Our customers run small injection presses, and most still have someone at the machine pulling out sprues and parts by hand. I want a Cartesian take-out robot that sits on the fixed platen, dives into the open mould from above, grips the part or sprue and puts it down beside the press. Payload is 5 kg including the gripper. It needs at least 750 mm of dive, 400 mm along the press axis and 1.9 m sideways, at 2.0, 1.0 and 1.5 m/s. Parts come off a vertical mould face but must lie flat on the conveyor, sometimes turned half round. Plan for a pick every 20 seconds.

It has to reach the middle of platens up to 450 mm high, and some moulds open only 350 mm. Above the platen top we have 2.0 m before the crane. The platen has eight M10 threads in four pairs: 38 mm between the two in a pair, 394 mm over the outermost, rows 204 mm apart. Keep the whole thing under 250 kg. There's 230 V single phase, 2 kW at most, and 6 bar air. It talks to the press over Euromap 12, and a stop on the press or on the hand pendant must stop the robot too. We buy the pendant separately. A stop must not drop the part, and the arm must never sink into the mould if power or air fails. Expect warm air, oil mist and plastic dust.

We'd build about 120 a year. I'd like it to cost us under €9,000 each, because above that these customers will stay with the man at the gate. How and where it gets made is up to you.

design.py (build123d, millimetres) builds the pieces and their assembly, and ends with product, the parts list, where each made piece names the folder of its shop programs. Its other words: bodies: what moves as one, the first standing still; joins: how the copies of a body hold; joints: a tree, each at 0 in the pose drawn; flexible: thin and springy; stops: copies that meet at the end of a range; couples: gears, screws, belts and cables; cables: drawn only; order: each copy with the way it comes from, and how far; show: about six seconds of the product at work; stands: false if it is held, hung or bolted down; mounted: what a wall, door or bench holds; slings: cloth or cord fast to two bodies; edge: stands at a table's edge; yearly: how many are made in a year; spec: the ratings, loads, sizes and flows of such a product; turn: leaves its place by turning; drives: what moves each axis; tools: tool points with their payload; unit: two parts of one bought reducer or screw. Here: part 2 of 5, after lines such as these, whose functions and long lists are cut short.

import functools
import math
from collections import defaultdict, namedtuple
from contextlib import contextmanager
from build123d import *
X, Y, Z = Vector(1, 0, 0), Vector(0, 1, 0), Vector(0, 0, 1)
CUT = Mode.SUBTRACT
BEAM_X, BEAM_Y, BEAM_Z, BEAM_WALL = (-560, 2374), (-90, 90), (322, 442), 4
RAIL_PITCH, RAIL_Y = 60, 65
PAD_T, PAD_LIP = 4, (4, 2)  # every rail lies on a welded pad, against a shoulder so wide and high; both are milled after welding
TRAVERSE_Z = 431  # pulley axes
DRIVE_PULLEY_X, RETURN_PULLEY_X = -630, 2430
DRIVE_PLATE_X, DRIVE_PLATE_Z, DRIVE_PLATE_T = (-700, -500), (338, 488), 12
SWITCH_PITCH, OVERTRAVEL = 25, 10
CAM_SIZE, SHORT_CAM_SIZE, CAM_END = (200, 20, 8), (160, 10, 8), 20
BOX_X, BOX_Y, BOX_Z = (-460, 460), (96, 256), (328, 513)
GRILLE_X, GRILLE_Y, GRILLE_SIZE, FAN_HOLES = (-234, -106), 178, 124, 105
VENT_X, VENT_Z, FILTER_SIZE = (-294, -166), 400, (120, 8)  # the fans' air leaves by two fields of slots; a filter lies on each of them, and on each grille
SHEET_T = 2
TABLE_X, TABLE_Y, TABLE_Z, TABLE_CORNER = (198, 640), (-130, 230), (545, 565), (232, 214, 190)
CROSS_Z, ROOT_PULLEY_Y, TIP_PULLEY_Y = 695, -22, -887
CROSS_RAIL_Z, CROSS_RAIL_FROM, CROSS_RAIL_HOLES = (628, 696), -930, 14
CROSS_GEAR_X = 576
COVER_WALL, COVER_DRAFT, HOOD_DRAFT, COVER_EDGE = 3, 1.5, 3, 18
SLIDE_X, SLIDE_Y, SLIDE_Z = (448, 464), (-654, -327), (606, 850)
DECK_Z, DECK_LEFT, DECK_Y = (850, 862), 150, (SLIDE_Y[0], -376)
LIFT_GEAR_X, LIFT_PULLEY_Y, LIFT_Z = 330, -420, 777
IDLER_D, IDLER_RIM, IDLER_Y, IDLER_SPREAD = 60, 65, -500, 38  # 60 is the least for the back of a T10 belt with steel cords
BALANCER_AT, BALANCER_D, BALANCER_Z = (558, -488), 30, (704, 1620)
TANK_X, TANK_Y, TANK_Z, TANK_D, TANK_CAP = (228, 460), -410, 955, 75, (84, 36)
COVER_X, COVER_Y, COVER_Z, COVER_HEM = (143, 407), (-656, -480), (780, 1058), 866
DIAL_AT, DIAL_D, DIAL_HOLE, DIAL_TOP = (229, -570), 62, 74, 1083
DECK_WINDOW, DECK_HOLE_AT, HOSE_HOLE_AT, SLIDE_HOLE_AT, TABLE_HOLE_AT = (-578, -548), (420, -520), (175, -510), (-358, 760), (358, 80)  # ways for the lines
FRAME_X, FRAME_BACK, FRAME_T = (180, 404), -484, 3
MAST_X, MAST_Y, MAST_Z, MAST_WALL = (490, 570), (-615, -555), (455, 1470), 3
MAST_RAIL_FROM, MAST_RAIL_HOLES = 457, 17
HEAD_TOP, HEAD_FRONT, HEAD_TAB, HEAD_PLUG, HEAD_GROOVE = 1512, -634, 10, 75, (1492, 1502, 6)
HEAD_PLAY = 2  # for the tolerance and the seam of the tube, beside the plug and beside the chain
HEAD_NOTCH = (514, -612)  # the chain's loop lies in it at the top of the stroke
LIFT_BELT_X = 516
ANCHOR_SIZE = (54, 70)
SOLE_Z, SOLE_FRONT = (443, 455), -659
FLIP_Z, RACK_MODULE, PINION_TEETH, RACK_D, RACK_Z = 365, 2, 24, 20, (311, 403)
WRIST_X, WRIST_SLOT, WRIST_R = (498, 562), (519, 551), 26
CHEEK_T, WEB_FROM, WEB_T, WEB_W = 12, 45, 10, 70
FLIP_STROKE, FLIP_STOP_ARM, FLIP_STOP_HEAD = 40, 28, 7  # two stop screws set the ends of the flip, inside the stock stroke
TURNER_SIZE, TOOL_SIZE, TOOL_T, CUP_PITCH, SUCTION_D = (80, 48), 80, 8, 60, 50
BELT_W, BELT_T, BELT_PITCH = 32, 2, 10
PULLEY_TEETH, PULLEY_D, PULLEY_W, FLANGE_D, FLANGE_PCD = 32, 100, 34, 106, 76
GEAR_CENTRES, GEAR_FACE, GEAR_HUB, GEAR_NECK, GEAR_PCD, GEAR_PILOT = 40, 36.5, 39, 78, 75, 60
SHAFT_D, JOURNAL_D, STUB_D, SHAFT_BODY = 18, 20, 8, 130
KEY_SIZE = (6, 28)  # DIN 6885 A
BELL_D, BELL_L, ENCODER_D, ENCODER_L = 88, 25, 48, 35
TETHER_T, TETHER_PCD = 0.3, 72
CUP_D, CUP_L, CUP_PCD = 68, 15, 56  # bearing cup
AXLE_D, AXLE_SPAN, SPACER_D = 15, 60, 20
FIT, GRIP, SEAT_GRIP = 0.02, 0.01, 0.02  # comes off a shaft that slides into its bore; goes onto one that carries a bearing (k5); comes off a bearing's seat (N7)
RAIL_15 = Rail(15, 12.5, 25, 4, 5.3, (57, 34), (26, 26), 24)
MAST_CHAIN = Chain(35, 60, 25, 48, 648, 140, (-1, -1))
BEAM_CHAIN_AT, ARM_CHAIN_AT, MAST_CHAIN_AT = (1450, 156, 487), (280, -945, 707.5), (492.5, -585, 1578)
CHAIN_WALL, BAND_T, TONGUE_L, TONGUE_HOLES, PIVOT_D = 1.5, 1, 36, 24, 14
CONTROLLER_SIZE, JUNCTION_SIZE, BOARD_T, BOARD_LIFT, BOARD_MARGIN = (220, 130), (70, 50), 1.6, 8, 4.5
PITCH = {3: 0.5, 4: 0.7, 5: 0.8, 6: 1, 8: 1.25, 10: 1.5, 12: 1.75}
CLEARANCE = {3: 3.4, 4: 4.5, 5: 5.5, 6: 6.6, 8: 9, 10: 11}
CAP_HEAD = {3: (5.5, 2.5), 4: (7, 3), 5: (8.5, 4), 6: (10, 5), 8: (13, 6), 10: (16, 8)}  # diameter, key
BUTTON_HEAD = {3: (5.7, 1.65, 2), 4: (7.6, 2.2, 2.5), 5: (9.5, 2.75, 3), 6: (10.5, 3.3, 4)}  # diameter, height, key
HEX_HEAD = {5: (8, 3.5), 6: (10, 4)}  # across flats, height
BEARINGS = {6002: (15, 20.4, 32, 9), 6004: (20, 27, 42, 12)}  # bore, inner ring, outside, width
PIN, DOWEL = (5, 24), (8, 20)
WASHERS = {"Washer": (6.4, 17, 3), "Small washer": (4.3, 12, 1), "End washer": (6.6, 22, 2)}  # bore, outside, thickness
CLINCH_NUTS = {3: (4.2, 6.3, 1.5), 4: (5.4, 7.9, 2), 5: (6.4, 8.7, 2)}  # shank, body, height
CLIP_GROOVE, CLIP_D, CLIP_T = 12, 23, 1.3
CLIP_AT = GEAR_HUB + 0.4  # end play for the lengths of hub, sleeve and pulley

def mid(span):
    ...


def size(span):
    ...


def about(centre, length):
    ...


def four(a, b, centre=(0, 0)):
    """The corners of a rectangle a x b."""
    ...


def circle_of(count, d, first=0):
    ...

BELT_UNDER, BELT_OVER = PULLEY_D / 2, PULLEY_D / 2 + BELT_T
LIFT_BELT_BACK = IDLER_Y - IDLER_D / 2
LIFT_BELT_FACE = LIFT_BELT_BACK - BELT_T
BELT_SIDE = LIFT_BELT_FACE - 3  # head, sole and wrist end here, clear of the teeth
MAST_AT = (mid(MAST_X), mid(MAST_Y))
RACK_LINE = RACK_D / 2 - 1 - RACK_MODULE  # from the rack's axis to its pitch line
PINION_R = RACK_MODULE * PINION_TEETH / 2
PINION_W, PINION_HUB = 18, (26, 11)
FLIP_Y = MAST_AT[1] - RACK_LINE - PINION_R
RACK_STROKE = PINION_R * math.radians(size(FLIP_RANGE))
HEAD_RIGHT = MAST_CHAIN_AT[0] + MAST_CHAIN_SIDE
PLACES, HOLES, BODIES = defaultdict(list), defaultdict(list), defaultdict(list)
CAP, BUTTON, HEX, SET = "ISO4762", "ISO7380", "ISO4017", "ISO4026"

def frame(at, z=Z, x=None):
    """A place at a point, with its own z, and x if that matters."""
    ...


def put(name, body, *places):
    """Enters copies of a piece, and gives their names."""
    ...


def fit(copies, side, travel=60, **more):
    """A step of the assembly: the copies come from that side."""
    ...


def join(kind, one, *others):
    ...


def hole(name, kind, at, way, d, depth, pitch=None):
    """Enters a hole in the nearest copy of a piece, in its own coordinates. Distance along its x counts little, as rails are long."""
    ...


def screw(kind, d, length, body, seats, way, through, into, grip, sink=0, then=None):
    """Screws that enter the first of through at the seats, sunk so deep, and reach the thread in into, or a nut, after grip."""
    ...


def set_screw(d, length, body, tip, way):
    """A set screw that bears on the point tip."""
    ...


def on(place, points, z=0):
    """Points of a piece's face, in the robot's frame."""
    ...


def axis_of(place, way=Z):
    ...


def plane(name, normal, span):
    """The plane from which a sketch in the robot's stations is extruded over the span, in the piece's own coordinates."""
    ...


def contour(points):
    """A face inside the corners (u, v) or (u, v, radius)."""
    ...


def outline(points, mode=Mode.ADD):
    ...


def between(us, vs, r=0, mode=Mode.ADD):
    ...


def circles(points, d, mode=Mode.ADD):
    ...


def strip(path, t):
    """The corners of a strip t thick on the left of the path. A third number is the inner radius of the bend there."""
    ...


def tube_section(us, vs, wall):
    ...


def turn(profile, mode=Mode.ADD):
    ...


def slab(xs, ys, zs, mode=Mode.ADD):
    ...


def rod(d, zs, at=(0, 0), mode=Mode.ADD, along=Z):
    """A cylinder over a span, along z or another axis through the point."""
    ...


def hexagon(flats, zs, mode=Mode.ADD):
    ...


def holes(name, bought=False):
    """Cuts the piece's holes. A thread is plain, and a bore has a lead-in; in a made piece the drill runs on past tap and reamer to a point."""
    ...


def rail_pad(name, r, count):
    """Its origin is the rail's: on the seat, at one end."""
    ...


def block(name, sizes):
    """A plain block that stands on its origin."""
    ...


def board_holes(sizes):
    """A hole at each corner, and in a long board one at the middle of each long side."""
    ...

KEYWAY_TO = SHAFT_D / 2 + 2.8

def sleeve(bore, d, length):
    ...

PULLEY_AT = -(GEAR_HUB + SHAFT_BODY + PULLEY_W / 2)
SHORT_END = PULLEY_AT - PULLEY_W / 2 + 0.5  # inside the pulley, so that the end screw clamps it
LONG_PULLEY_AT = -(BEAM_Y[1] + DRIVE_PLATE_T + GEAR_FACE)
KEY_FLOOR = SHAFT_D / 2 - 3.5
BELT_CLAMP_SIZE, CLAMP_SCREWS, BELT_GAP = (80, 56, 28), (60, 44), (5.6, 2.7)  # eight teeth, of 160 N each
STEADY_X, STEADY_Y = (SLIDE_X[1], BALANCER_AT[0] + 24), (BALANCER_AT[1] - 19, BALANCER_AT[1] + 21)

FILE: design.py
def make_cylinder_bracket():
    with BuildPart() as p:
        with BuildSketch(plane("Cylinder bracket", "z", (BALANCER_Z[0] - 16, BALANCER_Z[0]))):
            outline([(STEADY_X[0], STEADY_Y[0]), (STEADY_X[1], STEADY_Y[0], 15), (STEADY_X[1], STEADY_Y[1], 15), (STEADY_X[0], STEADY_Y[1] + 14)])
        extrude(amount=16)
        holes("Cylinder bracket")
    return p.part


GEAR_PLATE_X = (LIFT_GEAR_X - GEAR_FACE - DRIVE_PLATE_T, LIFT_GEAR_X - GEAR_FACE)


def make_gear_plate():
    ys = about(LIFT_PULLEY_Y, BELL_D)
    with BuildPart() as p:
        with BuildSketch(plane("Gear plate", "x", GEAR_PLATE_X)):
            outline([(ys[0], LIFT_Z - BELL_D / 2, 40), (ys[1], LIFT_Z - BELL_D / 2, 40), (ys[1], DECK_Z[0]), (ys[0], DECK_Z[0])])
        extrude(amount=DRIVE_PLATE_T)
        holes("Gear plate")
    return p.part


SADDLE_SIZE, SADDLE_FOOT = (14, 60), (20, 10)


def make_deck():
    left, right = TANK_X[0] - SADDLE_FOOT[0] - 2, TANK_X[1] + SADDLE_FOOT[0] + 2
    with BuildPart() as p:
        with BuildSketch(plane("Deck", "z", DECK_Z)):
            outline([(DECK_LEFT, DECK_Y[0], 14), (SLIDE_X[1], DECK_Y[0], 3), (SLIDE_X[1], STEADY_Y[0], 6), (STEADY_X[1], STEADY_Y[0], 15), (STEADY_X[1], STEADY_Y[1], 15),
                     (right, STEADY_Y[1], 10), (right, DECK_Y[1], 6), (left, DECK_Y[1], 6), (left, FRAME_BACK, 6), (DECK_LEFT, FRAME_BACK, 14)])
            circles([BALANCER_AT], BALANCER_D + 20)
            circles([BALANCER_AT], BALANCER_D + 0.5, CUT)
            between(about(ARM_CHAIN_AT[0], 50), DECK_WINDOW, 10, CUT)  # the lines come up from the chain
            circles([DECK_HOLE_AT], 30, CUT)  # and from the switches
        extrude(amount=size(DECK_Z))
        holes("Deck")
    return p.part


def make_saddle():
    (thick, width), (reach, sole), centre = SADDLE_SIZE, SADDLE_FOOT, TANK_Z - DECK_Z[1]
    with BuildPart() as p:
        with BuildSketch(Plane.YZ):
            between(about(0, width), (0, centre - 31))
            circles([(0, centre)], TANK_CAP[0], CUT)
        extrude(amount=thick / 2, both=True)
        with BuildSketch():
            between((-thick / 2 - reach, 0), about(0, width))
        extrude(amount=sole)
        holes("Saddle")
    return p.part


CHAIN_POST_SIZE = (19, 60, 63)


def make_chain_post():
    return block("Chain post", CHAIN_POST_SIZE)


def make_valve_frame():  # carries the regulator, the junction board and the cover
    top = COVER_Z[1] - COVER_WALL
    with BuildPart() as p:
        with BuildSketch(plane("Valve frame", "x", FRAME_X)):
            outline(strip([(FRAME_BACK + 28, DECK_Z[1] + FRAME_T), (FRAME_BACK, DECK_Z[1] + FRAME_T, FRAME_T), (FRAME_BACK, top, 12), (DIAL_AT[1] - 48, top)], FRAME_T))
        extrude(amount=size(FRAME_X))
        with BuildSketch(plane("Valve frame", "z", (top - FRAME_T, top))):
            circles([DIAL_AT], DIAL_HOLE)
        extrude(amount=FRAME_T, mode=CUT)
        holes("Valve frame")
    return p.part


# ======== Vertical arm and wrist


def make_mast():
    with BuildPart() as p:
        with BuildSketch(plane("Mast", "z", MAST_Z)):
            tube_section(MAST_X, MAST_Y, MAST_WALL)
        extrude(amount=size(MAST_Z))
        holes("Mast")
    return p.part


def make_mast_pad():
    return rail_pad("Mast pad", RAIL_15, MAST_RAIL_HOLES)


def make_head():
    plug, rear, (*groove, depth) = about(MAST_AT[1], size(MAST_Y) - 2 * MAST_WALL - HEAD_PLAY), MAST_Y[1] - 0.5, HEAD_GROOVE
    with BuildPart() as p:
        with BuildSketch(plane("Head", "z", (MAST_Z[1], HEAD_TOP))):
            outline([(MAST_X[0], HEAD_FRONT), (HEAD_RIGHT, HEAD_FRONT), (HEAD_RIGHT, HEAD_NOTCH[1]), (*HEAD_NOTCH, 8.5), (HEAD_NOTCH[0], rear), (MAST_X[0], rear)])
        extrude(amount=HEAD_TOP - MAST_Z[1])
        with BuildSketch(plane("Head", "z", (MAST_Z[1], HEAD_TOP))):  # the tab under the belt's anchor
            between((MAST_X[0], HEAD_RIGHT), (HEAD_FRONT, BELT_SIDE))
        extrude(amount=HEAD_TAB)
        with BuildSketch(plane("Head", "z", (MAST_Z[1] - HEAD_PLUG, MAST_Z[1]))):  # the plug, screwed to the tube's left wall
            outline([(MAST_X[0] + MAST_WALL, plug[0], 4), (HEAD_RIGHT, plug[0]), (HEAD_RIGHT, plug[1]), (MAST_X[0] + MAST_WALL, plug[1], 4)])
        extrude(amount=HEAD_PLUG)
        with BuildSketch(plane("Head", "y", (HEAD_FRONT, HEAD_FRONT + depth))):
            between((MAST_X[0], HEAD_RIGHT), groove)
        extrude(amount=depth, mode=CUT)
        holes("Head")
    return p.part


def make_sole():
    x, y = BALANCER_AT
    with BuildPart() as p:
        with BuildSketch(plane("Sole", "z", SOLE_Z)):
            outline([(MAST_X[0] - 8, SOLE_FRONT, 8), (MAST_X[1] + 8, SOLE_FRONT, 8), (MAST_X[1] + 8, y + 16, 14), (x - 14, y + 16, 10), (x - 14, BELT_SIDE, 6), (MAST_X[0] - 8, BELT_SIDE, 8)])
            between(about(MAST_AT[0], size(MAST_X) - 2 * MAST_WALL), about(MAST_AT[1], size(MAST_Y) - 2 * MAST_WALL), MAST_WALL, CUT)
        extrude(amount=size(SOLE_Z))
        holes("Sole")
    return p.part


ANCHOR_TEETH = ANCHOR_SIZE[1] // BELT_PITCH
ANCHOR_T, ANCHOR_SCREWS, ANCHOR_BOLTS, KEEPER_T = LIFT_BELT_FACE - MAST_Y[1] - 4, (42, 50), 24, 6


def make_belt_anchor():
    with BuildPart() as p:
        with BuildSketch():
            Rectangle(*ANCHOR_SIZE)
        extrude(amount=-ANCHOR_T)
        with BuildSketch():  # gaps for the belt's teeth
            with GridLocations(1, BELT_PITCH, 1, ANCHOR_TEETH):
                RectangleRounded(BELT_W + 3, BELT_GAP[0], 2.2)
        extrude(amount=-BELT_GAP[1], mode=CUT)
        holes("Belt anchor")
    return p.part


def make_belt_shim():
    with BuildPart() as p:
        with BuildSketch():
            RectangleRounded(ANCHOR_SIZE[0] - 4, ANCHOR_T - 4, 2)
            with Locations(((ANCHOR_BOLTS - ANCHOR_SIZE[0]) / 2, 0)):
                SlotCenterToCenter(ANCHOR_SIZE[0], CLEARANCE[6], mode=CUT)
        extrude(amount=SHEET_T)
    return p.part


def make_belt_keeper():
    with BuildPart() as p:
        with BuildSketch():
            RectangleRounded(ANCHOR_SIZE[0] + 2, ANCHOR_SIZE[1], 3)
        extrude(amount=KEEPER_T)
        holes("Belt keeper")
    return p.part


WRIST_EARS, WRIST_EAR_T = (SOLE_FRONT, BELT_SIDE), 12


def make_wrist_body():
    ear, front, rear = SOLE_Z[0] - WRIST_EAR_T, FLIP_Y - WRIST_R, MAST_Y[1] - 3
    with BuildPart() as p:
        with BuildSketch(plane("Wrist body", "x", WRIST_X)):
            outline([(WRIST_EARS[0], SOLE_Z[0]), (WRIST_EARS[0], ear), (front, ear), (front, FLIP_Z - WRIST_R, WRIST_R), (rear, FLIP_Z - WRIST_R), (rear, ear), (WRIST_EARS[1], ear), (WRIST_EARS[1], SOLE_Z[0])])
        extrude(amount=size(WRIST_X))
        with BuildSketch(plane("Wrist body", "z", (FLIP_Z - WRIST_R, 0))):  # the pinion's room
            outline([(WRIST_SLOT[0], front - 1), (WRIST_SLOT[1], front - 1), (WRIST_SLOT[1], MAST_AT[1] + 3, 6.5), (WRIST_SLOT[0], MAST_AT[1] + 3, 6.5)])
        extrude(amount=2 * WRIST_R + 2, mode=CUT)
        holes("Wrist body")
    return p.part


BACKLASH = 0.1
FLANK = math.radians(20)


def pinion_blank():
    tip, hub = 2 * (PINION_R + RACK_MODULE), PINION_W / 2 + PINION_HUB[1]
    return [(AXLE_D, -PINION_W / 2, 0.3), (tip, -PINION_W / 2), (tip, PINION_W / 2), (PINION_HUB[0], PINION_W / 2), (PINION_HUB[0], hub), (AXLE_D, hub)]


def make_pinion():  # involute teeth
    base, tip, root = PINION_R * math.cos(FLANK), PINION_R + RACK_MODULE, PINION_R - 1.25 * RACK_MODULE
    involute = lambda r: math.tan(a := math.acos(base / r)) - a
    half = lambda r: (math.pi * RACK_MODULE / 2 - BACKLASH) / (2 * PINION_R) + involute(PINION_R) - involute(max(r, base))
    at = lambda r, a: (r * math.cos(a), r * math.sin(a))
    radii = [base + (tip - base) * k / 4 for k in range(5)]
    with BuildPart() as p:
        with BuildSketch():
            with BuildLine():
                for k in range(PINION_TEETH):
                    a, b = (2 * math.pi * n / PINION_TEETH for n in (k, k + 1))
                    Spline([at(r, a - half(r)) for r in radii])
                    ThreePointArc(at(tip, a - half(tip)), at(tip, a), at(tip, a + half(tip)))
                    Spline([at(r, a + half(r)) for r in radii])
                    Polyline(at(base, a + half(base)), at(root, a + half(base)), at(root, b - half(base)), at(base, b - half(base)))
            make_face()
        extrude(amount=PINION_W / 2, both=True)
        rod(PINION_HUB[0], (PINION_W / 2, PINION_W / 2 + PINION_HUB[1]))
        turn([(0, -PINION_W / 2), (AXLE_D + 0.6, -PINION_W / 2), (AXLE_D, 0.3 - PINION_W / 2), (AXLE_D, 2 * PINION_W), (0, 2 * PINION_W)], CUT)
        holes("Pinion")
    return p.part


RACK_GAPS = range(-8, 3)  # counted from the one that faces the pinion's axis


def make_rack():
    pitch, slope = math.pi * RACK_MODULE, math.tan(FLANK)
    half = lambda x: pitch / 4 + BACKLASH / 2 + (x - RACK_LINE) * slope
    root, out = RACK_LINE - 1.25 * RACK_MODULE, RACK_D / 2 + 1
    with BuildPart() as p:
        turn(rack_blank())
        with BuildSketch(Plane.XZ):
            for k in RACK_GAPS:
                outline([(root, k * pitch - half(root)), (out, k * pitch - half(out)), (out, k * pitch + half(out)), (root, k * pitch + half(root))])
            between((RACK_LINE + RACK_MODULE, out), (RACK_Z[0] - FLIP_Z, RACK_Z[1] - FLIP_Z))
        extrude(amount=RACK_D, both=True, mode=CUT)
        holes("Rack")
    return p.part


def rack_blank():
    low, high = (z - FLIP_Z for z in RACK_Z)
    return [(0, low), (RACK_D - 0.06, low, 0.5), (RACK_D - 0.06, high, 0.5), (0, high)]


def make_flip_cheek():
    with BuildPart() as p:
        with BuildSketch():
            outline([(WEB_FROM, -WEB_W / 2), (WEB_FROM, WEB_W / 2), (-18, 14, 14), (-18, -14, 14)])
        extrude(amount=CHEEK_T / 2, both=True)
        holes("Flip cheek")
    return p.part


WEB_L = size(WRIST_X) + 2 * (CHEEK_T + 1)


def make_flip_web():
    return block("Flip web", (WEB_L + 4, WEB_W, WEB_T))


def make_tool_plate():
    with BuildPart() as p:
        with BuildSketch():
            RectangleRounded(TOOL_SIZE, TOOL_SIZE, 8)
        extrude(amount=TOOL_T)
        holes("Tool plate")
    return p.part


# ======== Bought parts


def fastener(kind, d, length):
    """A screw with its origin under the head."""
    tip = [(0, -length), (d, -length, 0.12 * d)]
    with BuildPart() as p:
        if kind == CAP:
            head, key = CAP_HEAD[d]
            turn([*tip, (d, 0), (head, 0), (head, d, 0.1 * d), (0, d)])
            hexagon(key, (0.45 * d, d), CUT)
        elif kind == BUTTON:
            head, height, key = BUTTON_HEAD[d]
            turn([*tip, (d, 0), (head, 0), (head, 0.2 * height), (0.8 * head, 0.7 * height), (0.52 * head, height), (0, height)])
            hexagon(key, (0.3 * height, height), CUT)
        elif kind == HEX:
            turn([*tip, (d, 0), (0, 0)])
            hexagon(HEX_HEAD[d][0], (0, HEX_HEAD[d][1]))
        else:
            turn([*tip, (d, 0), (0, 0)])
            hexagon(d / 2, (-0.6 * d, 0), CUT)
    return p.part


def nut(d, flats, height):
    with BuildPart() as p:
        hexagon(flats, (0, height))
        rod(d, (0, height), mode=CUT)
    return p.part


def ring(bore, d, length):
    with BuildPart() as p:
        turn([(bore, 0), (d, 0), (d, length), (bore, length)])
    return p.part


def lathe_part(profile):
    with BuildPart() as p:
        turn(profile)
    return p.part


def dowel(d, length):
    return lathe_part([(0, 0), (d, 0, 0.1 * d), (d, length, 0.1 * d), (0, length)])


def inner_ring(number):
    bore, inner, _, width = BEARINGS[number]
    return lathe_part(sleeve(bore, inner, width))


def outer_ring(number):
    _, inner, d, width = BEARINGS[number]
    return lathe_part(sleeve(inner + 0.1, d, width))


def clip():
    with BuildPart() as p:
        with BuildSketch():
            Circle(CLIP_D / 2)
            Circle(CLIP_GROOVE / 2, mode=CUT)
            between((0, CLIP_D), about(0, 0.85 * CLIP_GROOVE), mode=CUT)
        extrude(amount=CLIP_T)
    return p.part


def key():
    with BuildPart() as p:
        with BuildSketch(Plane.YZ.offset(KEY_FLOOR)):
            SlotOverall(KEY_SIZE[1], KEY_SIZE[0], rotation=90)
        extrude(amount=KEY_SIZE[0])
    return p.part


def clinch_nut(d):
    shank, body, height = CLINCH_NUTS[d]
    return lathe_part([(d, -0.9), (shank, -0.9), (shank, 0), (body, 0), (body, height), (d, height)])


def lock_nut():
    with BuildPart() as p:
        hexagon(10, (0, 5.2))
        turn([(0, 5.2), (9.4, 5.2), (8, 7), (0, 7)])
        rod(6, (0, 7), mode=CUT)
    return p.part


def spring_pin():
    d, length = PIN
    with BuildPart() as p:
        turn([(d - 2, 0), (d, 0, 0.6), (d, length, 0.6), (d - 2, length)])
        slab((0, d), about(0, 0.6), (0, length), CUT)
    return p.part


def earth_stud():
    with BuildPart() as p:
        turn([*stud_of("Earth stud"), (10, 0), (10, 2), (5, 2), (5, EARTH_STUD_H), (0, EARTH_STUD_H)])
        hexagon(8, (2, 6))
    return p.part


EARTH_STUD_H = 9
GLANDS, GLAND_L = {"Gland": (16, 8, 19, 10), "Motor gland": (20, 12, 24, 13)}, 25  # thread, its length, across flats, bore


def gland(name):
    d, length, flats, bore = GLANDS[name]
    with BuildPart() as p:
        turn([(0, -length), (d, -length), (d, 0), (d - 0.8, 0), (d - 0.8, 5.5), (flats + 2.2, 5.5), (flats + 2.2, 19), (d - 0.8, GLAND_L), (0, GLAND_L)])
        hexagon(flats, (0, 3.5))
        rod(bore, (-length, GLAND_L), mode=CUT)
    return p.part


def o_ring(bore, cord):
    with BuildPart() as p:
        Torus((bore + cord) / 2, cord / 2)
    return p.part


def grommet():
    return lathe_part([(19, -2), (30, -2), (30, 0), (25, 0), (25, SHEET_T), (27, SHEET_T), (25, SHEET_T + 2), (19, SHEET_T + 2)])


Stud = namedtuple("Stud", "d pitch length")  # a male thread from the origin down
G_1_8 = Stud(9.73, 0.907, 7)  # pipe thread G1/8, with its sealing ring
STUDS = {"Beam buffer": Stud(6, 1, 14), "Root buffer": Stud(8, 1.25, 12), "Tip buffer": Stud(6, 1, 14), "Lift buffer": Stud(6, 1, 14), "Elbow": G_1_8,
         "Flip stop": Stud(8, 1.25, 25), "Motor gland": Stud(GLANDS["Motor gland"][0], 1.5, GLANDS["Motor gland"][1]),
         "Earth stud": Stud(5, 0.8, 8), "Board spacer": Stud(3, 0.5, 5), "Knob": Stud(6, 1, 10), "Suction cup": Stud(6, 1, TOOL_T), "Distributor": Stud(6, 1, TOOL_T + 7),
         "Balancer": Stud(22, 1.5, 16), "Balancer rod": Stud(10, 1.25, 30), "Flip piston": Stud(8, 1.25, 12), "Switch": Stud(12, 1, 50)}
BUFFERS = {"Beam buffer": (25, 25), "Root buffer": (30, 25), "Tip buffer": (20, 18), "Lift buffer": (20, 10)}


def stud_of(name):
    d, _, length = STUDS[name]
    return [(0, -length), (d, -length, 0.5), (d, 0)]


def buffer(name):
    d, length = BUFFERS[name]
    return lathe_part([*stud_of(name), (d, 0), (d, length, 2), (0, length)])


def flip_stop():
    with BuildPart() as p:
        turn([*stud_of("Flip stop"), (11, 0), (11, FLIP_STOP_HEAD, 0.5), (0, FLIP_STOP_HEAD)])
        hexagon(13, (0, 5))
    return p.part


def board_spacer():
    with BuildPart() as p:
        turn([*stud_of("Board spacer"), (0, 0)])
        hexagon(5.5, (0, BOARD_LIFT))
        holes("Board spacer", True)
    return p.part


def switch():
    """An inductive switch: its face looks down, its lead leaves at the top."""
    return lathe_part([*stud_of("Switch"), (8, 0), (6, 6), (0, 6)])


ELBOW_AT = (22, 29)  # where the hose enters: out from the thread's axis, and above its seat


def elbow():
    with BuildPart() as p:
        turn([*stud_of("Elbow"), (12, 0), (12, ELBOW_AT[1]), (0, ELBOW_AT[1])])
        hexagon(14, (0, 6))
        hexagon(15, about(ELBOW_AT[1], 16))
        rod(12, (0, ELBOW_AT[0]), (0, 0, ELBOW_AT[1]), along=X)
    return p.part


# ---- guides


def rail_section(r, gap=0):
    half, top, waist = r.w / 2 + gap, r.h + gap, r.w / 2 + gap - 0.12 * r.w
    side = [(half, 0), (half, 0.3 * r.h), (waist, 0.42 * r.h), (waist, 0.6 * r.h), (half, 0.72 * r.h), (half, top - 1.5), (half - 1.5, top)]
    return side + [(-u, v) for u, v in side[::-1]]


def rail_length(r, count):
    return (count - 1) * RAIL_PITCH + 2 * r.end


def rail(name, r, count):
    with BuildPart() as p:
        with BuildSketch(Plane.YZ):
            outline(rail_section(r))
        extrude(amount=rail_length(r, count))
        holes(name, True)
    return p.part


def guide_block(name, r):
    length, width = r.block
    with BuildPart() as p:
        slab(about(0, length - 24), about(0, width), (4.5, r.height))
        slab(about(0, length), about(0, width - 1), (4.5, r.height - 1))  # end caps and wipers
        with BuildSketch(Plane.YZ):
            outline(rail_section(r, 0.05))
        extrude(amount=length, both=True, mode=CUT)
        holes(name, True)
    return p.part


# ---- gears, motors and encoders

WORM_D, WHEEL_D, WHEEL_HUB, INPUT_HUB = 14, 65, 30, 24


def gear_case(name, m):
    """The output is z, and the motor stands on +x."""
    worm = (0, GEAR_CENTRES, 0)
    with BuildPart() as p:
        half = [(GEAR_PILOT, GEAR_HUB, 0.5), (GEAR_PILOT, GEAR_FACE), (BELL_D, GEAR_FACE, 1), (BELL_D, 28), (92, 26)]
        turn([(0, GEAR_HUB), *half, *((c[0], -c[1], *c[2:]) for c in half[::-1]), (0, -GEAR_HUB)])
        rod(50, (-50, GEAR_NECK - 8), worm, along=X)
        rod(m.flange, (GEAR_NECK - 8, GEAR_NECK), worm, along=X)
        for z in (-18, -6, 6, 18):  # cooling ribs
            rod(100, about(z, 3))
        rod(WHEEL_D + 2, about(0, 24), mode=CUT)
        rod(WHEEL_HUB + 0.1, about(0, 2 * GEAR_HUB), mode=CUT)
        rod(WORM_D + 0.1, (-40.05, GEAR_NECK), worm, CUT, X)
        rod(INPUT_HUB + 0.1, (39.95, GEAR_NECK), worm, CUT, X)
        rod(m.pilot + 0.05, (GEAR_NECK - 3, GEAR_NECK), worm, CUT, X)
        holes(name, True)
    return p.part


def motor_key(m, grow=0):
    slab((0, m.shaft / 2 + 2 + grow), about(0, 5 + grow), (-m.shaft_l + 3 - grow, -4 + 10 * grow), CUT if grow else Mode.ADD)


def worm(m):
    """Its origin is the middle of the motor's flange."""
    with BuildPart() as p:
        turn([(0, -GEAR_NECK - 40), (WORM_D, -GEAR_NECK - 40), (WORM_D, 40 - GEAR_NECK), (INPUT_HUB, 40 - GEAR_NECK), (INPUT_HUB, -3.5), (m.shaft, -3.5), (m.shaft, -m.shaft_l), (0, -m.shaft_l)])
        motor_key(m, 0.05)
    return p.part


def worm_wheel():
    with BuildPart() as p:
        rod(WHEEL_HUB, about(0, 2 * GEAR_HUB))
        rod(WHEEL_D, about(0, 23.9))
        rod(SHAFT_D, about(0, 2 * GEAR_HUB), mode=CUT)
        slab((0, KEYWAY_TO), about(0, KEY_SIZE[0]), about(0, 2 * GEAR_HUB), CUT)
    return p.part


def motor_gland(m, side, k=0):
    """The mouth of a gland on the terminal box."""
    w, length, top, at = m.box
    return Vector(side * (w / 2 + 20), top - 22, at + length / 2 - 20 - 28 * k)


def stator(name, m, side):
    """The shaft points down, the terminal box to +y, and its glands to one side."""
    w, length, top, at = m.box
    core, end = m.d - 22, m.fins + 12
    with BuildPart() as p:
        turn([(0, -2.5), (m.pilot, -2.5, 0.5), (m.pilot, 0), (m.flange, 0, 1), (m.flange, 12), (core, 14), (core, m.fins - 2), (m.d, m.fins - 2), (m.d, end), (0, end)])
        with BuildSketch(Plane.XY.offset(20)):
            with PolarLocations(m.d / 2 - 7, 28):
                Rectangle(14, 3)
        extrude(amount=m.fins - 22)
        with BuildSketch(Plane.XZ.offset(-top + 8)):
            between(about(0, w - 4), about(at, length - 4), 5)
        extrude(amount=top - 8 - m.d / 2 - 3)
        slab(about(0, w - 20), (core / 2 - 12, top - 8), (at - length / 2 + 12, m.fins - 2))
        with BuildSketch(Plane.XZ.offset(-top)):  # the box's lid
            between(about(0, w), about(at, length), 7)
        extrude(amount=8)
        for u, v in four(w - 14, length - 14, (0, at)):
            rod(7, (top, top + 1.5), (u, 0, v), along=Y)
        with Locations(Rot(0, 0, 90 - 65 * side) * Pos(m.d / 2 - 7, 0, m.fins / 2 + 8)):  # the pad of the rating plate
            Box(16, 0.3 * m.d, 0.5 * m.fins)
        for k in range(2):
            rod(22, (-22, 0), motor_gland(m, side, k), along=X * side)
        rod(m.shaft + 3.1, (-3, end), mode=CUT)
        rod(core / 2 + 10.5, (19.95, m.fins - 9.95), mode=CUT)
        holes(name, True)
    return p.part


def rotor(m):
    fan = m.cowl - 34
    with BuildPart() as p:
        turn([(0, -m.shaft_l), (m.shaft, -m.shaft_l, 0.5), (m.shaft, 0), (m.shaft + 3, 0), (m.shaft + 3, 20), ((m.d - 22) / 2 + 10, 20), ((m.d - 22) / 2 + 10, m.fins - 10),
              (m.shaft + 3, m.fins - 10), (m.shaft + 3, fan), (m.d - 24, fan), (m.d - 24, fan + 2), (28, fan + 2), (28, fan + 18), (0, fan + 18)])
        with BuildSketch(Plane.XY.offset(fan)):
            with PolarLocations(m.d / 4 - 1, 8):
                Rectangle(m.d / 2 - 24, 2)
        extrude(amount=18)
        motor_key(m)
    return p.part


def cowl(m, slot=False):
    d, top, wall, mesh = m.d, m.cowl, 1.2, 10.5
    with BuildPart() as p:
        revolve(Plane.XZ * contour(strip([(d / 2 + wall, m.fins), (d / 2 + wall, top - 12, 5), (d / 2 - 16, top, 5), (0, top)], wall)), Axis.Z)
        with BuildSketch(Plane.XY.offset(top)):
            with Locations(*(g for g in GridLocations(mesh, mesh, 10, 10).local_locations if g.position.length < d / 2 - 22)):
                Rectangle(7, 7)
        extrude(amount=-2 * wall, mode=CUT)
        if slot:  # for the brake's release lever
            with BuildSketch(Plane.YZ.offset(d / 2 - 5)):
                with Locations((8, m.fins + 55)):
                    SlotOverall(52, 9, rotation=90)
            extrude(amount=10, mode=CUT)
    return p.part


def brake(m):
    start, d = m.fins + 12, m.d - 28
    return lathe_part([(m.shaft + 3.2, start), (d, start), (d, start + 8), (d - 14, start + 8), (d - 14, start + 16), (d, start + 16), (d, start + 50, 2), (m.shaft + 3.2, start + 50)])


ENCODER_PLUG = (0, ENCODER_D / 2 + 34, ENCODER_L - 14)
HUB_COLLAR, HUB_SCREW_Z = 18, -7.5


def encoder():
    with BuildPart() as p:
        turn([(14.1, 0), (ENCODER_D, 0, 0.5), (ENCODER_D, ENCODER_L, 2), (12, ENCODER_L), (12, ENCODER_L - 1), (0, ENCODER_L - 1), (0, 28.05), (18.1, 28.05), (18.1, 19.95), (14.1, 19.95)])
        rod(18, (ENCODER_D / 2 - 4, ENCODER_PLUG[1] - 10), (0, 0, ENCODER_PLUG[2]), along=Y)
        rod(12, (ENCODER_D / 2, ENCODER_PLUG[1]), (0, 0, ENCODER_PLUG[2]), along=Y)
    return p.part


def encoder_tether():  # two curved spring arms keep the encoder from turning, and let it follow the shaft's run-out
    out = GEAR_PILOT / 2 - 1.5
    with BuildPart() as p:
        with BuildSketch():
            Circle(out)
            Circle(out - 2, mode=CUT)
            for side in (1, -1):
                between((0, side * out), (0, -side * out), mode=CUT)
            Circle(ENCODER_D / 2 - 2)
            with PolarLocations(out - 4, 2, 90):
                Rectangle(7, 4)
            with PolarLocations(TETHER_PCD / 2 - 2.5, 2):
                RectangleRounded(14, 9, 2)
            Circle(HUB_COLLAR / 2 + 2, mode=CUT)
        extrude(amount=-TETHER_T)
        holes("Encoder tether", True)
    return p.part


def encoder_hub():
    bore = STUB_D + FIT
    with BuildPart() as p:
        turn([(bore, -12, 0.3), (HUB_COLLAR, -12), (HUB_COLLAR, -3.5), (14, -3.5), (14, 20), (18, 20), (18, 28), (bore, 28)])
        holes("Encoder hub", True)
    return p.part


# ---- belts and chains


def belt(span):
    with BuildPart() as p:
        with BuildSketch():
            SlotCenterToCenter(span, 2 * BELT_OVER)
            SlotCenterToCenter(span, 2 * BELT_UNDER, mode=CUT)
        extrude(amount=BELT_W / 2, both=True)
    return p.part


ANCHOR_Z = (SOLE_Z[0] - WRIST_EAR_T - ANCHOR_SIZE[1] / 2, MAST_Z[1] + HEAD_TAB + SHEET_T + ANCHOR_SIZE[1] / 2)


def lift_belt():
    """The belt along the mast. It is one with the bight, which stays on the pulleys."""
    run = lambda start, way: [start + way * BELT_PITCH * k for k in range(-(ANCHOR_TEETH // 2), round(abs(LIFT_Z - start) / BELT_PITCH))]
    teeth = run(ANCHOR_Z[0], 1) + run(ANCHOR_Z[1], -1)[::-1]
    face = [(LIFT_BELT_FACE - out, z + up) for z in teeth for out, up in ((0, -2.65), (2.5, -1.75), (2.5, 1.75), (0, 2.65))]
    low, high = teeth[0] - 4, teeth[-1] + 4
    with BuildPart() as p:
        with BuildSketch(plane("Lift belt", "x", about(LIFT_BELT_X, BELT_W))):
            outline([(LIFT_BELT_BACK, high), (LIFT_BELT_BACK, low), (LIFT_BELT_FACE, low), *face, (LIFT_BELT_FACE, high)])
        extrude(amount=BELT_W)
    return p.part

def lift_bight():
    """About the drive pulley: x runs away from the mast, and y up."""
    idler = Vector(IDLER_Y - LIFT_PULLEY_Y, IDLER_SPREAD)
    leaves = math.atan2(idler.Y, idler.X) - math.acos((BELT_OVER + IDLER_D / 2) / idler.length)
    way = Vector(math.cos(leaves), math.sin(leaves))
    with BuildPart() as p:
        with BuildSketch():
            with BuildLine():
                ends = []
                for grow in (0, BELT_T):
                    big, small = BELT_UNDER + grow, IDLER_D / 2 + BELT_T - grow
                    for up in (1, -1):
                        turned_over = lambda v: (v.X, up * v.Y)
                        Line(turned_over(way * big), turned_over(idler - way * small))
                        ThreePointArc(turned_over(idler - way * small), turned_over(idler - Y * small), turned_over(idler - X * small))
                        ends.append(turned_over(idler - X * small))
                    ThreePointArc(way * big, (big, 0), (way.X * big, -way.Y * big))
                Line(ends[0], ends[2])
                Line(ends[1], ends[3])
            make_face()
            between((LIFT_BELT_BACK - LIFT_PULLEY_Y + 0.05, PULLEY_D), about(0, 2 * PULLEY_D), mode=Mode.INTERSECT)
        extrude(amount=BELT_W / 2, both=True)
    return p.part


def chain_side(c, h):
    """A band h high along the chain. The origin is the middle of the loop; the runs lie along +x, the moving one on +y."""
    near, far = c.radius - h / 2, c.radius + h / 2
    return [(c.fixed, -far), (c.fixed, -near), (-near, -near, near), (-near, near, near), (c.moving, near), (c.moving, far), (-far, far, far), (-far, -far, far)]


def chain_links(c):
    """A place at each pivot, x along the chain."""
    loop, places = math.pi * c.radius, []
    for k in range(-int(c.fixed / c.pitch), int((loop + c.moving) / c.pitch) + 1):
        s = k * c.pitch
        if 12 - c.fixed < s < loop + c.moving - 12:
            round_by = min(max(s, 0), loop)
            places.append(Rot(0, 0, -math.degrees(round_by / c.radius)) * Pos(round_by - s, -c.radius))
    return places


def chain_tongues(c, t, inset):
    """The two end brackets, t thick and so far inside the chain's wall."""
    for end, run, wall in zip((c.fixed, c.moving), (-1, 1), c.tongues):
        ys = about(run * (c.radius + wall * ((c.h - t) / 2 - inset)), t)
        slab((end - 5, end), ys, about(0, c.w - 2 * CHAIN_WALL))
        slab((end, end + TONGUE_L), ys, about(0, TONGUE_HOLES + 16))


def chain(name, c):
    with BuildPart() as p:
        for inset, mode in ((0, Mode.ADD), (CHAIN_WALL, CUT)):
            with BuildSketch():
                outline(chain_side(c, c.h - 2 * inset))
                with Locations(*chain_links(c)), GridLocations(1, c.h, 1, 2):  # seams between the links' lids
                    Rectangle(2.5 + 2 * inset, 4 + 2 * inset, mode=CUT)
            extrude(amount=c.w / 2 - inset, both=True, mode=mode, clean=False)
        if c is not MAST_CHAIN:
            with BuildSketch(Plane.XY.offset(-c.w / 2)):
                with Locations(*chain_links(c)):
                    Circle(PIVOT_D / 4)
            extrude(amount=c.w, mode=CUT, clean=False)
        else:  # seams between the lids and the side plates
            with BuildSketch(Plane.XY.offset(c.w / 2 - 7), Plane.XY.offset(6 - c.w / 2)):
                outline(chain_side(c, c.h + 1))
                outline(chain_side(c, c.h - 1), CUT)
            extrude(amount=1, mode=CUT, clean=False)
        chain_tongues(c, CHAIN_WALL, 0)
        holes(name, True)
    return p.part


def chain_pivots(name, c):
    """The pivots of both sides, on the bands that hold them in the chain."""
    inside = c.w / 2 - CHAIN_WALL
    with BuildPart() as p:
        with BuildSketch(Plane.XY.offset(inside - BAND_T), Plane.XY.offset(-inside)):
            outline(chain_side(c, PIVOT_D))
            for end, run in zip((c.fixed, c.moving), (-1, 1)):
                between((end - 5, end), about(run * c.radius, c.h - 2 * CHAIN_WALL))
        extrude(amount=BAND_T)
        chain_tongues(c, BAND_T, CHAIN_WALL)
        for d, start, length in ((PIVOT_D / 2, inside, CHAIN_WALL), (PIVOT_D, c.w / 2, 1.2)):
            with BuildSketch(Plane.XY.offset(start), Plane.XY.offset(-start - length)):
                with Locations(*chain_links(c)):
                    Circle(d / 2)
            extrude(amount=length)
        holes(name, True)
    return p.part


# ---- air

BALANCER_BORE, BALANCER_HEAD, BALANCER_PISTON_Z, ROD_THREAD_TOP = 25, 24, 1383, mid(SOLE_Z) + STUDS["Balancer rod"].length / 2
BALANCER_STROKE, BALANCER_PISTON_T = 875, 10  # the piston is still free when a buffer is crushed flat


def balancer():
    top = size(BALANCER_Z)
    with BuildPart() as p:
        turn([*stud_of("Balancer"), (BALANCER_D, 0), (BALANCER_D, BALANCER_HEAD), (BALANCER_D - 2, BALANCER_HEAD), (BALANCER_D - 2, top - 30), (BALANCER_D, top - 30), (BALANCER_D, top, 3), (0, top)])
        rod(BALANCER_BORE, (BALANCER_HEAD, BALANCER_HEAD + BALANCER_PISTON_T + BALANCER_STROKE), mode=CUT)
        rod(10.1, (-20, BALANCER_HEAD), mode=CUT)
        rod(4, (top - 15, top), mode=CUT)  # the vent
        holes("Balancer", True)
    return p.part


def balancer_rod():
    """Its origin is the top of its thread."""
    top = BALANCER_PISTON_Z - ROD_THREAD_TOP
    return lathe_part([*stud_of("Balancer rod"), (10, top - BALANCER_PISTON_T), (BALANCER_BORE - 0.1, top - BALANCER_PISTON_T), (BALANCER_BORE - 0.1, top), (0, top)])


FLIP_CYLINDER, FLIP_BORE, FLIP_HEAD, PISTON_T, CYLINDER_HOLES = (52, 85), 40, 18, 12, 40


def flip_cylinder():
    side, length = FLIP_CYLINDER
    with BuildPart() as p:
        with BuildSketch():
            RectangleRounded(side, side, 5)
        extrude(amount=length)
        for y in (-7, 7):  # push-in fittings
            rod(10, (length, length + 14), (10, y))
        rod(FLIP_BORE, (FLIP_HEAD, FLIP_HEAD + PISTON_T + FLIP_STROKE), mode=CUT)
        rod(12.1, (0, FLIP_HEAD), mode=CUT)
        holes("Flip cylinder", True)
    return p.part


def flip_piston():
    start = SOLE_Z[0] + FLIP_HEAD + (FLIP_STROKE - RACK_STROKE) / 2 - RACK_Z[1]
    return lathe_part([*stud_of("Flip piston"), (12, 0), (12, start), (FLIP_BORE - 0.1, start), (FLIP_BORE - 0.1, start + PISTON_T), (0, start + PISTON_T)])


TURNER_DISC = (46, 10)
TURNER_BODY = TURNER_SIZE[1] - TURNER_DISC[1] - 0.05


def turner():
    side, top = TURNER_SIZE[0], TURNER_BODY
    with BuildPart() as p:
        with BuildSketch():
            RectangleRounded(side, side, 4)
        extrude(amount=top)
        for x in (-16, 0, 16):  # push-in fittings: two for the vane, and one for the vacuum that passes to the flange
            rod(9, (side / 2, side / 2 + 10), (x, 0, top / 2), along=Y)
        for x in about(0, side - 18):  # the two switches
            rod(8, (side / 2, side / 2 + 10), (x, 0, top / 2), along=Y)
        for x in about(0, side / 2):  # the two shock absorbers
            rod(10, (-side / 2 - 8, -side / 2), (x, 0, top - 10), along=Y)
        rod(20.1, (5, top), mode=CUT)
        rod(36.1, (4.95, 20.05), mode=CUT)
        holes("Turner", True)
    return p.part


def turner_flange():
    d, t = TURNER_DISC
    with BuildPart() as p:
        turn([(0, 5), (36, 5), (36, 20), (20, 20), (20, TURNER_SIZE[1] - t), (d, TURNER_SIZE[1] - t), (d, TURNER_SIZE[1], 0.5), (0, TURNER_SIZE[1])])
        holes("Turner flange", True)
    return p.part


CUP_REACH = 22


def suction_cup():
    return lathe_part([*stud_of("Suction cup"), (13, 0), (13, 12), (24, 13), (SUCTION_D, CUP_REACH), (SUCTION_D - 3, CUP_REACH), (18, 16), (3, 16), (3, 5), (0, 5)])


def distributor():
    return lathe_part([(3, -STUDS["Distributor"].length), *stud_of("Distributor")[1:], (16, 0), (16, 13, 1), (0, 13), (0, 9), (3, 9)])


REGULATOR_FLANGE, REGULATOR_SIZE = (84, 4), (50, 70)


def regulator():
    """Its origin is the face that lies under the frame."""
    (flange, t), (side, length), top = REGULATOR_FLANGE, REGULATOR_SIZE, DIAL_TOP - COVER_Z[1] + COVER_WALL + FRAME_T
    with BuildPart() as p:
        slab(about(0, flange), about(0, flange), (-t, 0))
        slab(about(0, side), about(0, side), (-length, -t))
        rod(13, about(0, side + 24), (0, 0, 20 - length), along=X)
        turn([(0, 0), (DIAL_HOLE - 1, 0), (DIAL_HOLE - 1, top - 14, 1), (DIAL_D, top - 14), (DIAL_D, top, 3), (DIAL_D - 18, top), (DIAL_D - 18, top - 2), (0, top - 2)])  # its collar locates the cover
        with BuildSketch(Plane.XY.offset(top - 14)):  # the knob's flutes
            with PolarLocations(DIAL_D / 2 + 1, 24):
                Circle(2)
        extrude(amount=14, mode=CUT)
        holes("Regulator", True)
    return p.part


def gauge():
    """The gauge in the regulator's knob."""
    with BuildPart() as p:
        rod(DIAL_D - 18, (0, 1.5))
        with BuildSketch(Plane.XY.offset(1.5)):
            with PolarLocations(DIAL_D / 2 - 14, 11, -45, 270, endpoint=True):
                Rectangle(5, 1)
            between((-3, 13), about(0, 2))
        extrude(amount=-0.4, mode=CUT)
        turn([(6, 1.5), (14, 1.5), (14, 3, 0.5), (6, 3)])  # the pointer's hub
        for at in circle_of(2, DIAL_D - 28, 100):  # the dial's screws
            rod(5, (1.5, 2.7), at)
    return p.part


def knob():
    return lathe_part([*stud_of("Knob"), (28, 0), (28, 22, 2), (0, 22)])


def air_filter():
    """Its origin is between the bracket's two holes, and y is up."""
    with BuildPart() as p:
        slab((-12, 12), (-32, 32), (0, 3))
        slab((-8, 8), (-14, 14), (3, 20))
        slab((-22, 22), (-16, 16), (20, 62))
        rod(36, (-100, 30), (0, 0, 41), along=Y)
        rod(14, about(0, 70), (0, 0, 41), along=X)
        rod(38, (62, 78))
        slab((28, 64), (-16, 16), (23, 59))  # the shut-off valve on the inlet, and its knob with the eye for a padlock
        rod(26, (16, 38), (46, 0, 41), along=Y)
        rod(7, (20, 62), (46, 30), CUT)
        holes("Air filter", True)
    return p.part


# ---- electrics

Unit = namedtuple("Unit", "w l h")  # each stands on a foot with two holes
UNITS = {"Mains filter": Unit(50, 100, 45), "Contactor": Unit(45, 76, 85), "Inverter": Unit(72, 116, 110), "Brake resistor": Unit(40, 110, 22), "Power supply": Unit(50, 110, 100),
         "Safety relay": Unit(45, 96, 112), "Terminal block": Unit(42, 110, 44), "Valve island": Unit(76, 60, 58), "Ejector": Unit(40, 50, 40), "Connector": Unit(50, 92, 32),
         "Mains inlet": Unit(44, 44, 30), "Press socket": Unit(56, 84, 30), "Pendant socket": Unit(30, 30, 20)}
UNIT_FOOT, UNIT_EAR = 3, 14


def unit(name):
    w, length, h = UNITS[name]
    with BuildPart() as p:
        slab(about(0, w), about(0, length + 2 * UNIT_EAR), (0, UNIT_FOOT))
        with BuildSketch():
            RectangleRounded(w, length, 3)
        extrude(amount=h)
        chamfer(p.edges().group_by(Axis.Z)[-1], 1.5)
        if name == "Inverter":  # the heat sink's fins
            with BuildSketch(Plane.XY.offset(6)):
                with GridLocations(8, 1, 8, 1):
                    Rectangle(5, length)
            extrude(amount=35, mode=CUT)
        if name in ("Terminal block", "Connector"):
            with BuildSketch(Plane.XY.offset(h)):
                with GridLocations(1, length / 5, 1, 4):
                    Rectangle(w, 1.5)
            extrude(amount=-8, mode=CUT)
        holes(name, True)
    return p.part


VACUUM_SWITCH = (45, 29, 20)


def vacuum_switch():
    with BuildPart() as p:
        with BuildSketch():
            RectangleRounded(*VACUUM_SWITCH[:2], 3)
        extrude(amount=VACUUM_SWITCH[2])
        holes("Vacuum switch", True)
    return p.part


FAN_SIZE = (120, 38)


def fan():
    side, t = FAN_SIZE
    with BuildPart() as p:
        with BuildSketch():
            RectangleRounded(side, side, 6)
            Circle(side / 2 - 2, mode=CUT)
        extrude(amount=-t)
        rod(50, (-t, -4))
        slab(about(0, side - 2), about(0, 6), (-t, 3 - t))
        with Locations((0, 0, -t / 2 + 2)), PolarLocations(38, 7), Locations(Rot(35, 0, 0)):
            Box(32, 34, 1.5)
        holes("Fan", True)
    return p.part


def box_filter():
    """A mat in its frame, a little below both faces."""
    side, t = FILTER_SIZE
    with BuildPart() as p:
        with BuildSketch():
            RectangleRounded(side, side, 4)
            circles(four(FAN_HOLES, FAN_HOLES), CLEARANCE[4], CUT)
        extrude(amount=t)
        with BuildSketch(Plane.XY, Plane.XY.offset(t - 1)):
            RectangleRounded(side - 8, side - 8, 24)
        extrude(amount=1, mode=CUT)
    return p.part


# ======== The plan: where each piece lies, what holds it, and in which order it goes in


def screw_in(name, body, places, into, **more):
    """Parts with a stud of their own."""
    d, pitch, length = STUDS[name]
    for at in places if into else ():
        hole(into, "tap", at.position, -axis_of(at), d, length + 2 * pitch, pitch)
    return fit(put(name, body, *places), axis_of(places[0]), length + 2, **more)


def bearing(number, at, inner_body, outer_body, travel=30):
    """A bearing that comes from its own +z. Gives the inner and the outer ring."""
    return fit(put(f"Inner ring {number}", inner_body, at) + put(f"Outer ring {number}", outer_body, at), axis_of(at), travel)


def unit_holes(name):
    return [(0, v) for v in about(0, UNITS[name].l + UNIT_EAR)]


def mount(name, body, at, into, travel=40):
    """A unit on its foot. Without into, its screws find nuts."""
    fit(put(name, body, at), axis_of(at), travel)
    screw(CAP, 4, 10 if into else 8, body, on(at, unit_holes(name), UNIT_FOOT), -axis_of(at), [name], into, UNIT_FOOT)


def mount_board(name, sizes, body, at, into):
    corners = board_holes(sizes)
    screw_in("Board spacer", body, [at * Pos(u, v) for u, v in corners], into)
    fit(put(name, body, at * Pos(0, 0, BOARD_LIFT)), axis_of(at), 30)
    screw(BUTTON, 3, 6, body, on(at, corners, BOARD_LIFT + BOARD_T), -axis_of(at), [], "Board spacer", BOARD_T)


def glands(name, body, places, through):
    d, length, *_ = GLANDS[name]
    for at in places:
        hole(through, "drill", at.position, -axis_of(at), d + 0.5, SHEET_T)
    fit(put(name, body, *places), axis_of(places[0]), length + 4)
    fit(put(f"{name} nut", body, *(at * Pos(0, 0, -SHEET_T) * Rot(180, 0, 0) for at in places)), -axis_of(places[0]), length + 2)


def clinch_nuts(d, body, seats, way, sheet):
    """Nuts pressed into the far side of a sheet, whose near side is at the seats."""
    places = [frame(Vector(seat) + way * SHEET_T, way) for seat in seats]
    for at in places:
        hole(sheet, "drill", at.position, -way, CLINCH_NUTS[d][0], SHEET_T)
    join("press", f"{sheet}-1", *fit(put(f"Clinch nut M{d}", body, *places), way, 10))


def weld_nuts(body, seats, way, tube, name="Weld nut"):
    """Nuts welded to a tube's wall, on which they stand along way."""
    join("weld", f"{tube}-1", *fit(put(name, body, *(frame(seat, way) for seat in seats)), way, 20))


def washers(name, body, seats, way, through, thick, d):
    """Washers over wide holes, in which a piece finds its place before it is clamped. Gives the seats of the screws."""
    for seat in seats:
        hole(through, "drill", seat, -way, d, thick)
    fit(put(name, body, *(frame(seat, way) for seat in seats)), way, 10)
    return [Vector(seat) + way * WASHERS[name][2] for seat in seats]


def switch_stations(tracks, sense=1):
    """Track and station of an axis's four switches: for each end the leading one, then the trailing one. sense: -1 where the cams move."""
    return [(track, lead - sense * way * k * SWITCH_PITCH) for (track, lead), way in zip(tracks, (-1, 1)) for k in (0, 1)]


def cam_stations(tracks, travel, length, sense=1):
    """Track and middle of an axis's two cams."""
    return [(track, lead + sense * (end - way * (OVERTRAVEL + length / 2))) for (track, lead), end, way in zip(tracks, travel, (-1, 1))]


def switches(body, faces, way, into, starts, thick):
    """Inductive switches, locked by nuts. They look along way, and the plate starts so far behind their faces."""
    d, pitch, length = STUDS["Switch"]
    for face in faces:
        hole(into, "tap", Vector(face) - way * (starts + thick), way, d, thick + 2 * pitch, pitch)
    fit(put("Switch", body, *(frame(Vector(face) - way * length, -way) for face in faces)), -way, starts + thick + 2)
    fit(put("Switch nut", body, *(frame(Vector(face) - way * (starts + thick), -way) for face in faces)), -way, length - starts - thick + 8)


def cams(name, sizes, body, places, into):
    fit(put(name, body, *places), axis_of(places[0]), 20)
    seats = [s for at in places for s in on(at, [(u, 0) for u in about(0, sizes[0] - 2 * CAM_END)], sizes[2])]
    screw(CAP, 3, 8, body, seats, -axis_of(places[0]), [name], into, sizes[2], 3.5)


def rail_pads(pads, body, places, tube):
    """Pads, each with so many holes, welded end to end."""
    for name, count in pads.items():
        join("weld", f"{tube}-1", *fit(put(name, body, *places), axis_of(places[0]), 20))
        places = [at * Pos(count * RAIL_PITCH, 0) for at in places]


def guide(name, r, pads, body, tube, wall):
    """Lays each rail against the shoulder of its pads, and screws it into pad and tube, which are tapped as one."""
    for copy, at in enumerate(PLACES[f"{name} pad"]):
        way = -axis_of(at)
        fit(put(f"{name} rail", body, at), -way, 40)
        for pad, count in pads.items():
            seats = on(PLACES[pad][copy], [(r.end + k * RAIL_PITCH, 0) for k in range(count)], r.h)
            screw(CAP, r.screw, 2 * r.screw + 6, body, seats, way, [f"{name} rail"], pad, r.h, r.sink)
            for seat in seats:
                hole(tube, "tap", seat + way * (r.h + PAD_T), way, r.screw, wall + 2 * PITCH[r.screw])


def on_blocks(name, r, body, through, thick, length, sink):
    """Screws a piece onto the guide blocks."""
    seats = [s for at in PLACES[name] for s in on(at, four(*r.holes), r.height + thick)]
    screw(CAP, r.screw, length, body, seats, -axis_of(PLACES[name][0]), [through], name, thick, sink)


def flanged_pulley(name, body, at):
    """On the bench: a pulley and its two flanges."""
    copies = fit(put(name, body, at), None)
    for face in (at, at * Rot(180, 0, 0)):
        fit(put("Pulley flange", body, face * Pos(0, 0, PULLEY_W / 2)), axis_of(face), 20)
        screw(BUTTON, 4, 8, body, on(face, circle_of(3, FLANGE_PCD), PULLEY_W / 2 + SHEET_T), -axis_of(face), ["Pulley flange"], name, SHEET_T)
    return copies


def two_bearings(wheel, at, still, turning):
    """Two bearings pressed into a wheel, with a spacer between them."""
    inner = PULLEY_W / 2 - BEARINGS[6002][3]
    join("press", wheel, bearing(6002, at * Rot(180, 0, 0) * Pos(0, 0, inner), still, turning)[1])
    fit(put("Inner spacer", still, at * Pos(0, 0, -inner)), axis_of(at), 40)
    join("press", wheel, bearing(6002, at * Pos(0, 0, inner), still, turning)[1])


def bearing_cup(at, still, turning):
    """On the bench: a cup with its bearing. Gives the inner ring."""
    cup = fit(put("Bearing cup", still, at), None)[0]
    inner, outer = bearing(6004, at * Pos(0, 0, BEARINGS[6004][3]) * Rot(180, 0, 0), turning, still)
    join("press", cup, outer)
    return inner


def cup_screws(at, body, into):
    """They come last: the shaft, which its gear already holds, places the cup."""
    seats = washers("Small washer", body, on(at, circle_of(4, CUP_PCD, 45), CUP_L), axis_of(at), "Bearing cup", CUP_L, CLEARANCE[5])
    screw(CAP, 4, 25, body, seats, -axis_of(at), [], into, CUP_L + WASHERS["Small washer"][2])


def keys(shaft, body, *stations):
    fit(put("Key", body, *(shaft * Pos(0, 0, z) for z in stations)), axis_of(shaft, X), 20)


def motor_place(shaft, way, offset):
    return frame(shaft.position + way * GEAR_NECK + offset * GEAR_CENTRES, way, offset)


def worm_gear(axis, frame_size, body, shaft, way, offset, side=None, travel=100):
    """The motor will stand along way, and the worm lies off the wheel along offset."""
    case = Plane(shaft.position, way, way.cross(offset)).location
    fit(put(f"Gear case {frame_size}", body, case) + put(f"Worm {frame_size}", f"{axis} rotor", motor_place(shaft, way, offset))
        + put(f"Worm wheel {frame_size}", f"{axis} pulley", shaft), side, travel)


def gear_screws(frame_size, body, shaft, side, through, grip):
    """Four screws into the face of a gear case, on the encoder's side (1) or the pulley's (-1)."""
    seats = on(shaft, circle_of(4, GEAR_PCD, 45), side * (GEAR_FACE + grip))
    screw(CAP, 6, 5 * round((grip + 9) / 5), body, seats, axis_of(shaft) * -side, through, f"Gear case {frame_size}", grip)


def wheel_clip(axis, shaft):
    fit(put("Clip", f"{axis} pulley", shaft * Pos(0, 0, CLIP_AT)), -axis_of(shaft, X), 60)


def end_screw(axis, shaft):
    """A screw and a washer clamp the pulley against the shaft's shoulder."""
    face, thick = shaft * Pos(0, 0, PULLEY_AT - PULLEY_W / 2) * Rot(180, 0, 0), WASHERS["End washer"][2]
    fit(put("End washer", f"{axis} pulley", face), axis_of(face), 30)
    screw(BUTTON, 6, 16, f"{axis} pulley", on(face, [(0, 0)], thick), axis_of(shaft), [], "Drive shaft", thick + SHORT_END - PULLEY_AT + PULLEY_W / 2)


def fit_encoder(axis, frame_size, body, shaft, plug_way, plate=()):
    """The encoder rides on the shaft's free end, and its spring tether ties it to the bell."""
    out, lift = axis_of(shaft), DRIVE_PLATE_T * len(plate)
    bell = frame(shaft.position + out * (GEAR_FACE + lift), out, plug_way.cross(out))
    fit(put("Encoder bell", body, bell), out, 70)
    gear_screws(frame_size, body, shaft, 1, ["Encoder bell", *plate], BELL_L + lift)
    at = bell * Pos(0, 0, BELL_L + TETHER_T)
    fit(put("Encoder", body, at) + put("Encoder tether", body, at) + put("Encoder hub", f"{axis} pulley", at), out, 45)
    screw(BUTTON, 3, 6, body, on(at, circle_of(2, TETHER_PCD)), -out, ["Encoder tether"], "Encoder bell", TETHER_T)
    rim, collar, tip = on(at, [(0, d / 2) for d in (BELL_D, HUB_COLLAR, STUB_D)], HUB_SCREW_Z)
    hole("Encoder bell", "drill", rim, -plug_way, 4, (BELL_D - GEAR_PILOT) / 2 + 1)  # for the key
    hole("Encoder hub", "tap", collar, -plug_way, 3, HUB_COLLAR / 2 - 2)
    set_screw(3, 5, f"{axis} pulley", tip, -plug_way)


def fit_motor(axis, m, frame_size, body, shaft, way, offset, box_way, its_brake):
    name, turning = axis.capitalize(), motor_place(shaft, way, offset)
    at = frame(turning.position, way, box_way.cross(way))
    parts = put(f"{name} stator", body, at) + put(f"{name} cowl", body, at) + put(f"{name} rotor", f"{axis} rotor", turning)
    fit(parts + put(its_brake, body, at), way, 50)
    for side in (1, -1):
        seats = on(turning, [(u, v) for u, v in circle_of(4, m.pcd, 45) if u * side > 0], -8)
        screw(HEX, m.bolt, 16, body, seats, way, [f"Gear case {frame_size}"], f"{name} stator", 8, then=offset * side * 56)


def chain_block(body, at, into):
    fit(put("Chain block", body, at), axis_of(at), 40)
    screw(CAP, 6, 35, body, on(at, [(-25, 0), (25, 0)], 30), -axis_of(at), ["Chain block"], into, 30, 6.5)


def lay_chain(name, c, at, bodies, into, rides=0):
    """A cable chain, screwed down by the tongues at its fixed and its moving end."""
    names, grip = ([name], CHAIN_WALL) if c is MAST_CHAIN else ([name, f"{name} pivots"], CHAIN_WALL + BAND_T)
    copies = fit([put(n, bodies[rides], at)[0] for n in names], -axis_of(at, X), max(c.fixed, c.moving) + 150)
    for end, run, wall, body, piece in zip((c.fixed, c.moving), (-1, 1), c.tongues, bodies, into):
        seats = [(at * Pos(end + TONGUE_L / 2, run * (c.radius + wall * (c.h / 2 - grip)), z)).position for z in about(0, TONGUE_HOLES)]
        screw(BUTTON, 5, 10, body, seats, axis_of(at, Y) * (run * wall), names, piece, grip)
    SLINGS.extend([copy, bodies[rides], bodies[1 - rides]] for copy in copies)


SLINGS = []
CROSS_PADS, MAST_PADS = {"Cross pad": CROSS_RAIL_HOLES}, {"Mast pad": MAST_RAIL_HOLES}
BEAM_TOP, TABLE_TOP, DECK_TOP = BEAM_Z[1], TABLE_Z[1], DECK_Z[1]
TRAVERSE_SHAFT = frame((DRIVE_PULLEY_X, -LONG_PULLEY_AT, TRAVERSE_Z), Y, X)
CROSS_SHAFT = frame((CROSS_GEAR_X, ROOT_PULLEY_Y, CROSS_Z), X, -Z)
LIFT_SHAFT = frame((LIFT_GEAR_X, LIFT_PULLEY_Y, LIFT_Z), -X, Y)
BOX_MIDDLE, BOX_FLOOR = mid(BOX_Y), BOX_Z[0] + SHEET_T
BOX_UNITS = {"Terminal block": (-427,), "Mains filter": (-378,), "Contactor": (-327,), "Inverter": (-250, -170, -90), "Brake resistor": (-5,), "Power supply": (70,), "Safety relay": (125,)}
BOX_SOCKETS, EARTH_AT, CONTROLLER_X = {"Mains inlet": (131, 400), "Press socket": (215, 400), "Pendant socket": (132, 466)}, (-296, 243), 300
LEFT_GLANDS = {"traverse encoder": (162, 483), "traverse motor": (196, 483)}
RIGHT_GLANDS = {"slide": (122, 387), "wrist": (122, 425), "lift motor": (157, 387), "cross motor": (195, 387), "carriage": (230, 387), "earth": (230, 425)}
BOX_SCREWS = [(x, z) for x in (-425, 170, 425) for z in (350, 420)]
DRIVE_PAD_X = DRIVE_PLATE_X[1] - 30
DRIVE_SCREWS, FORK_SCREWS = four(30, 56, (DRIVE_PAD_X, mid(BEAM_Z))), (about(RETURN_PULLEY_X, 148), about(0, 48))
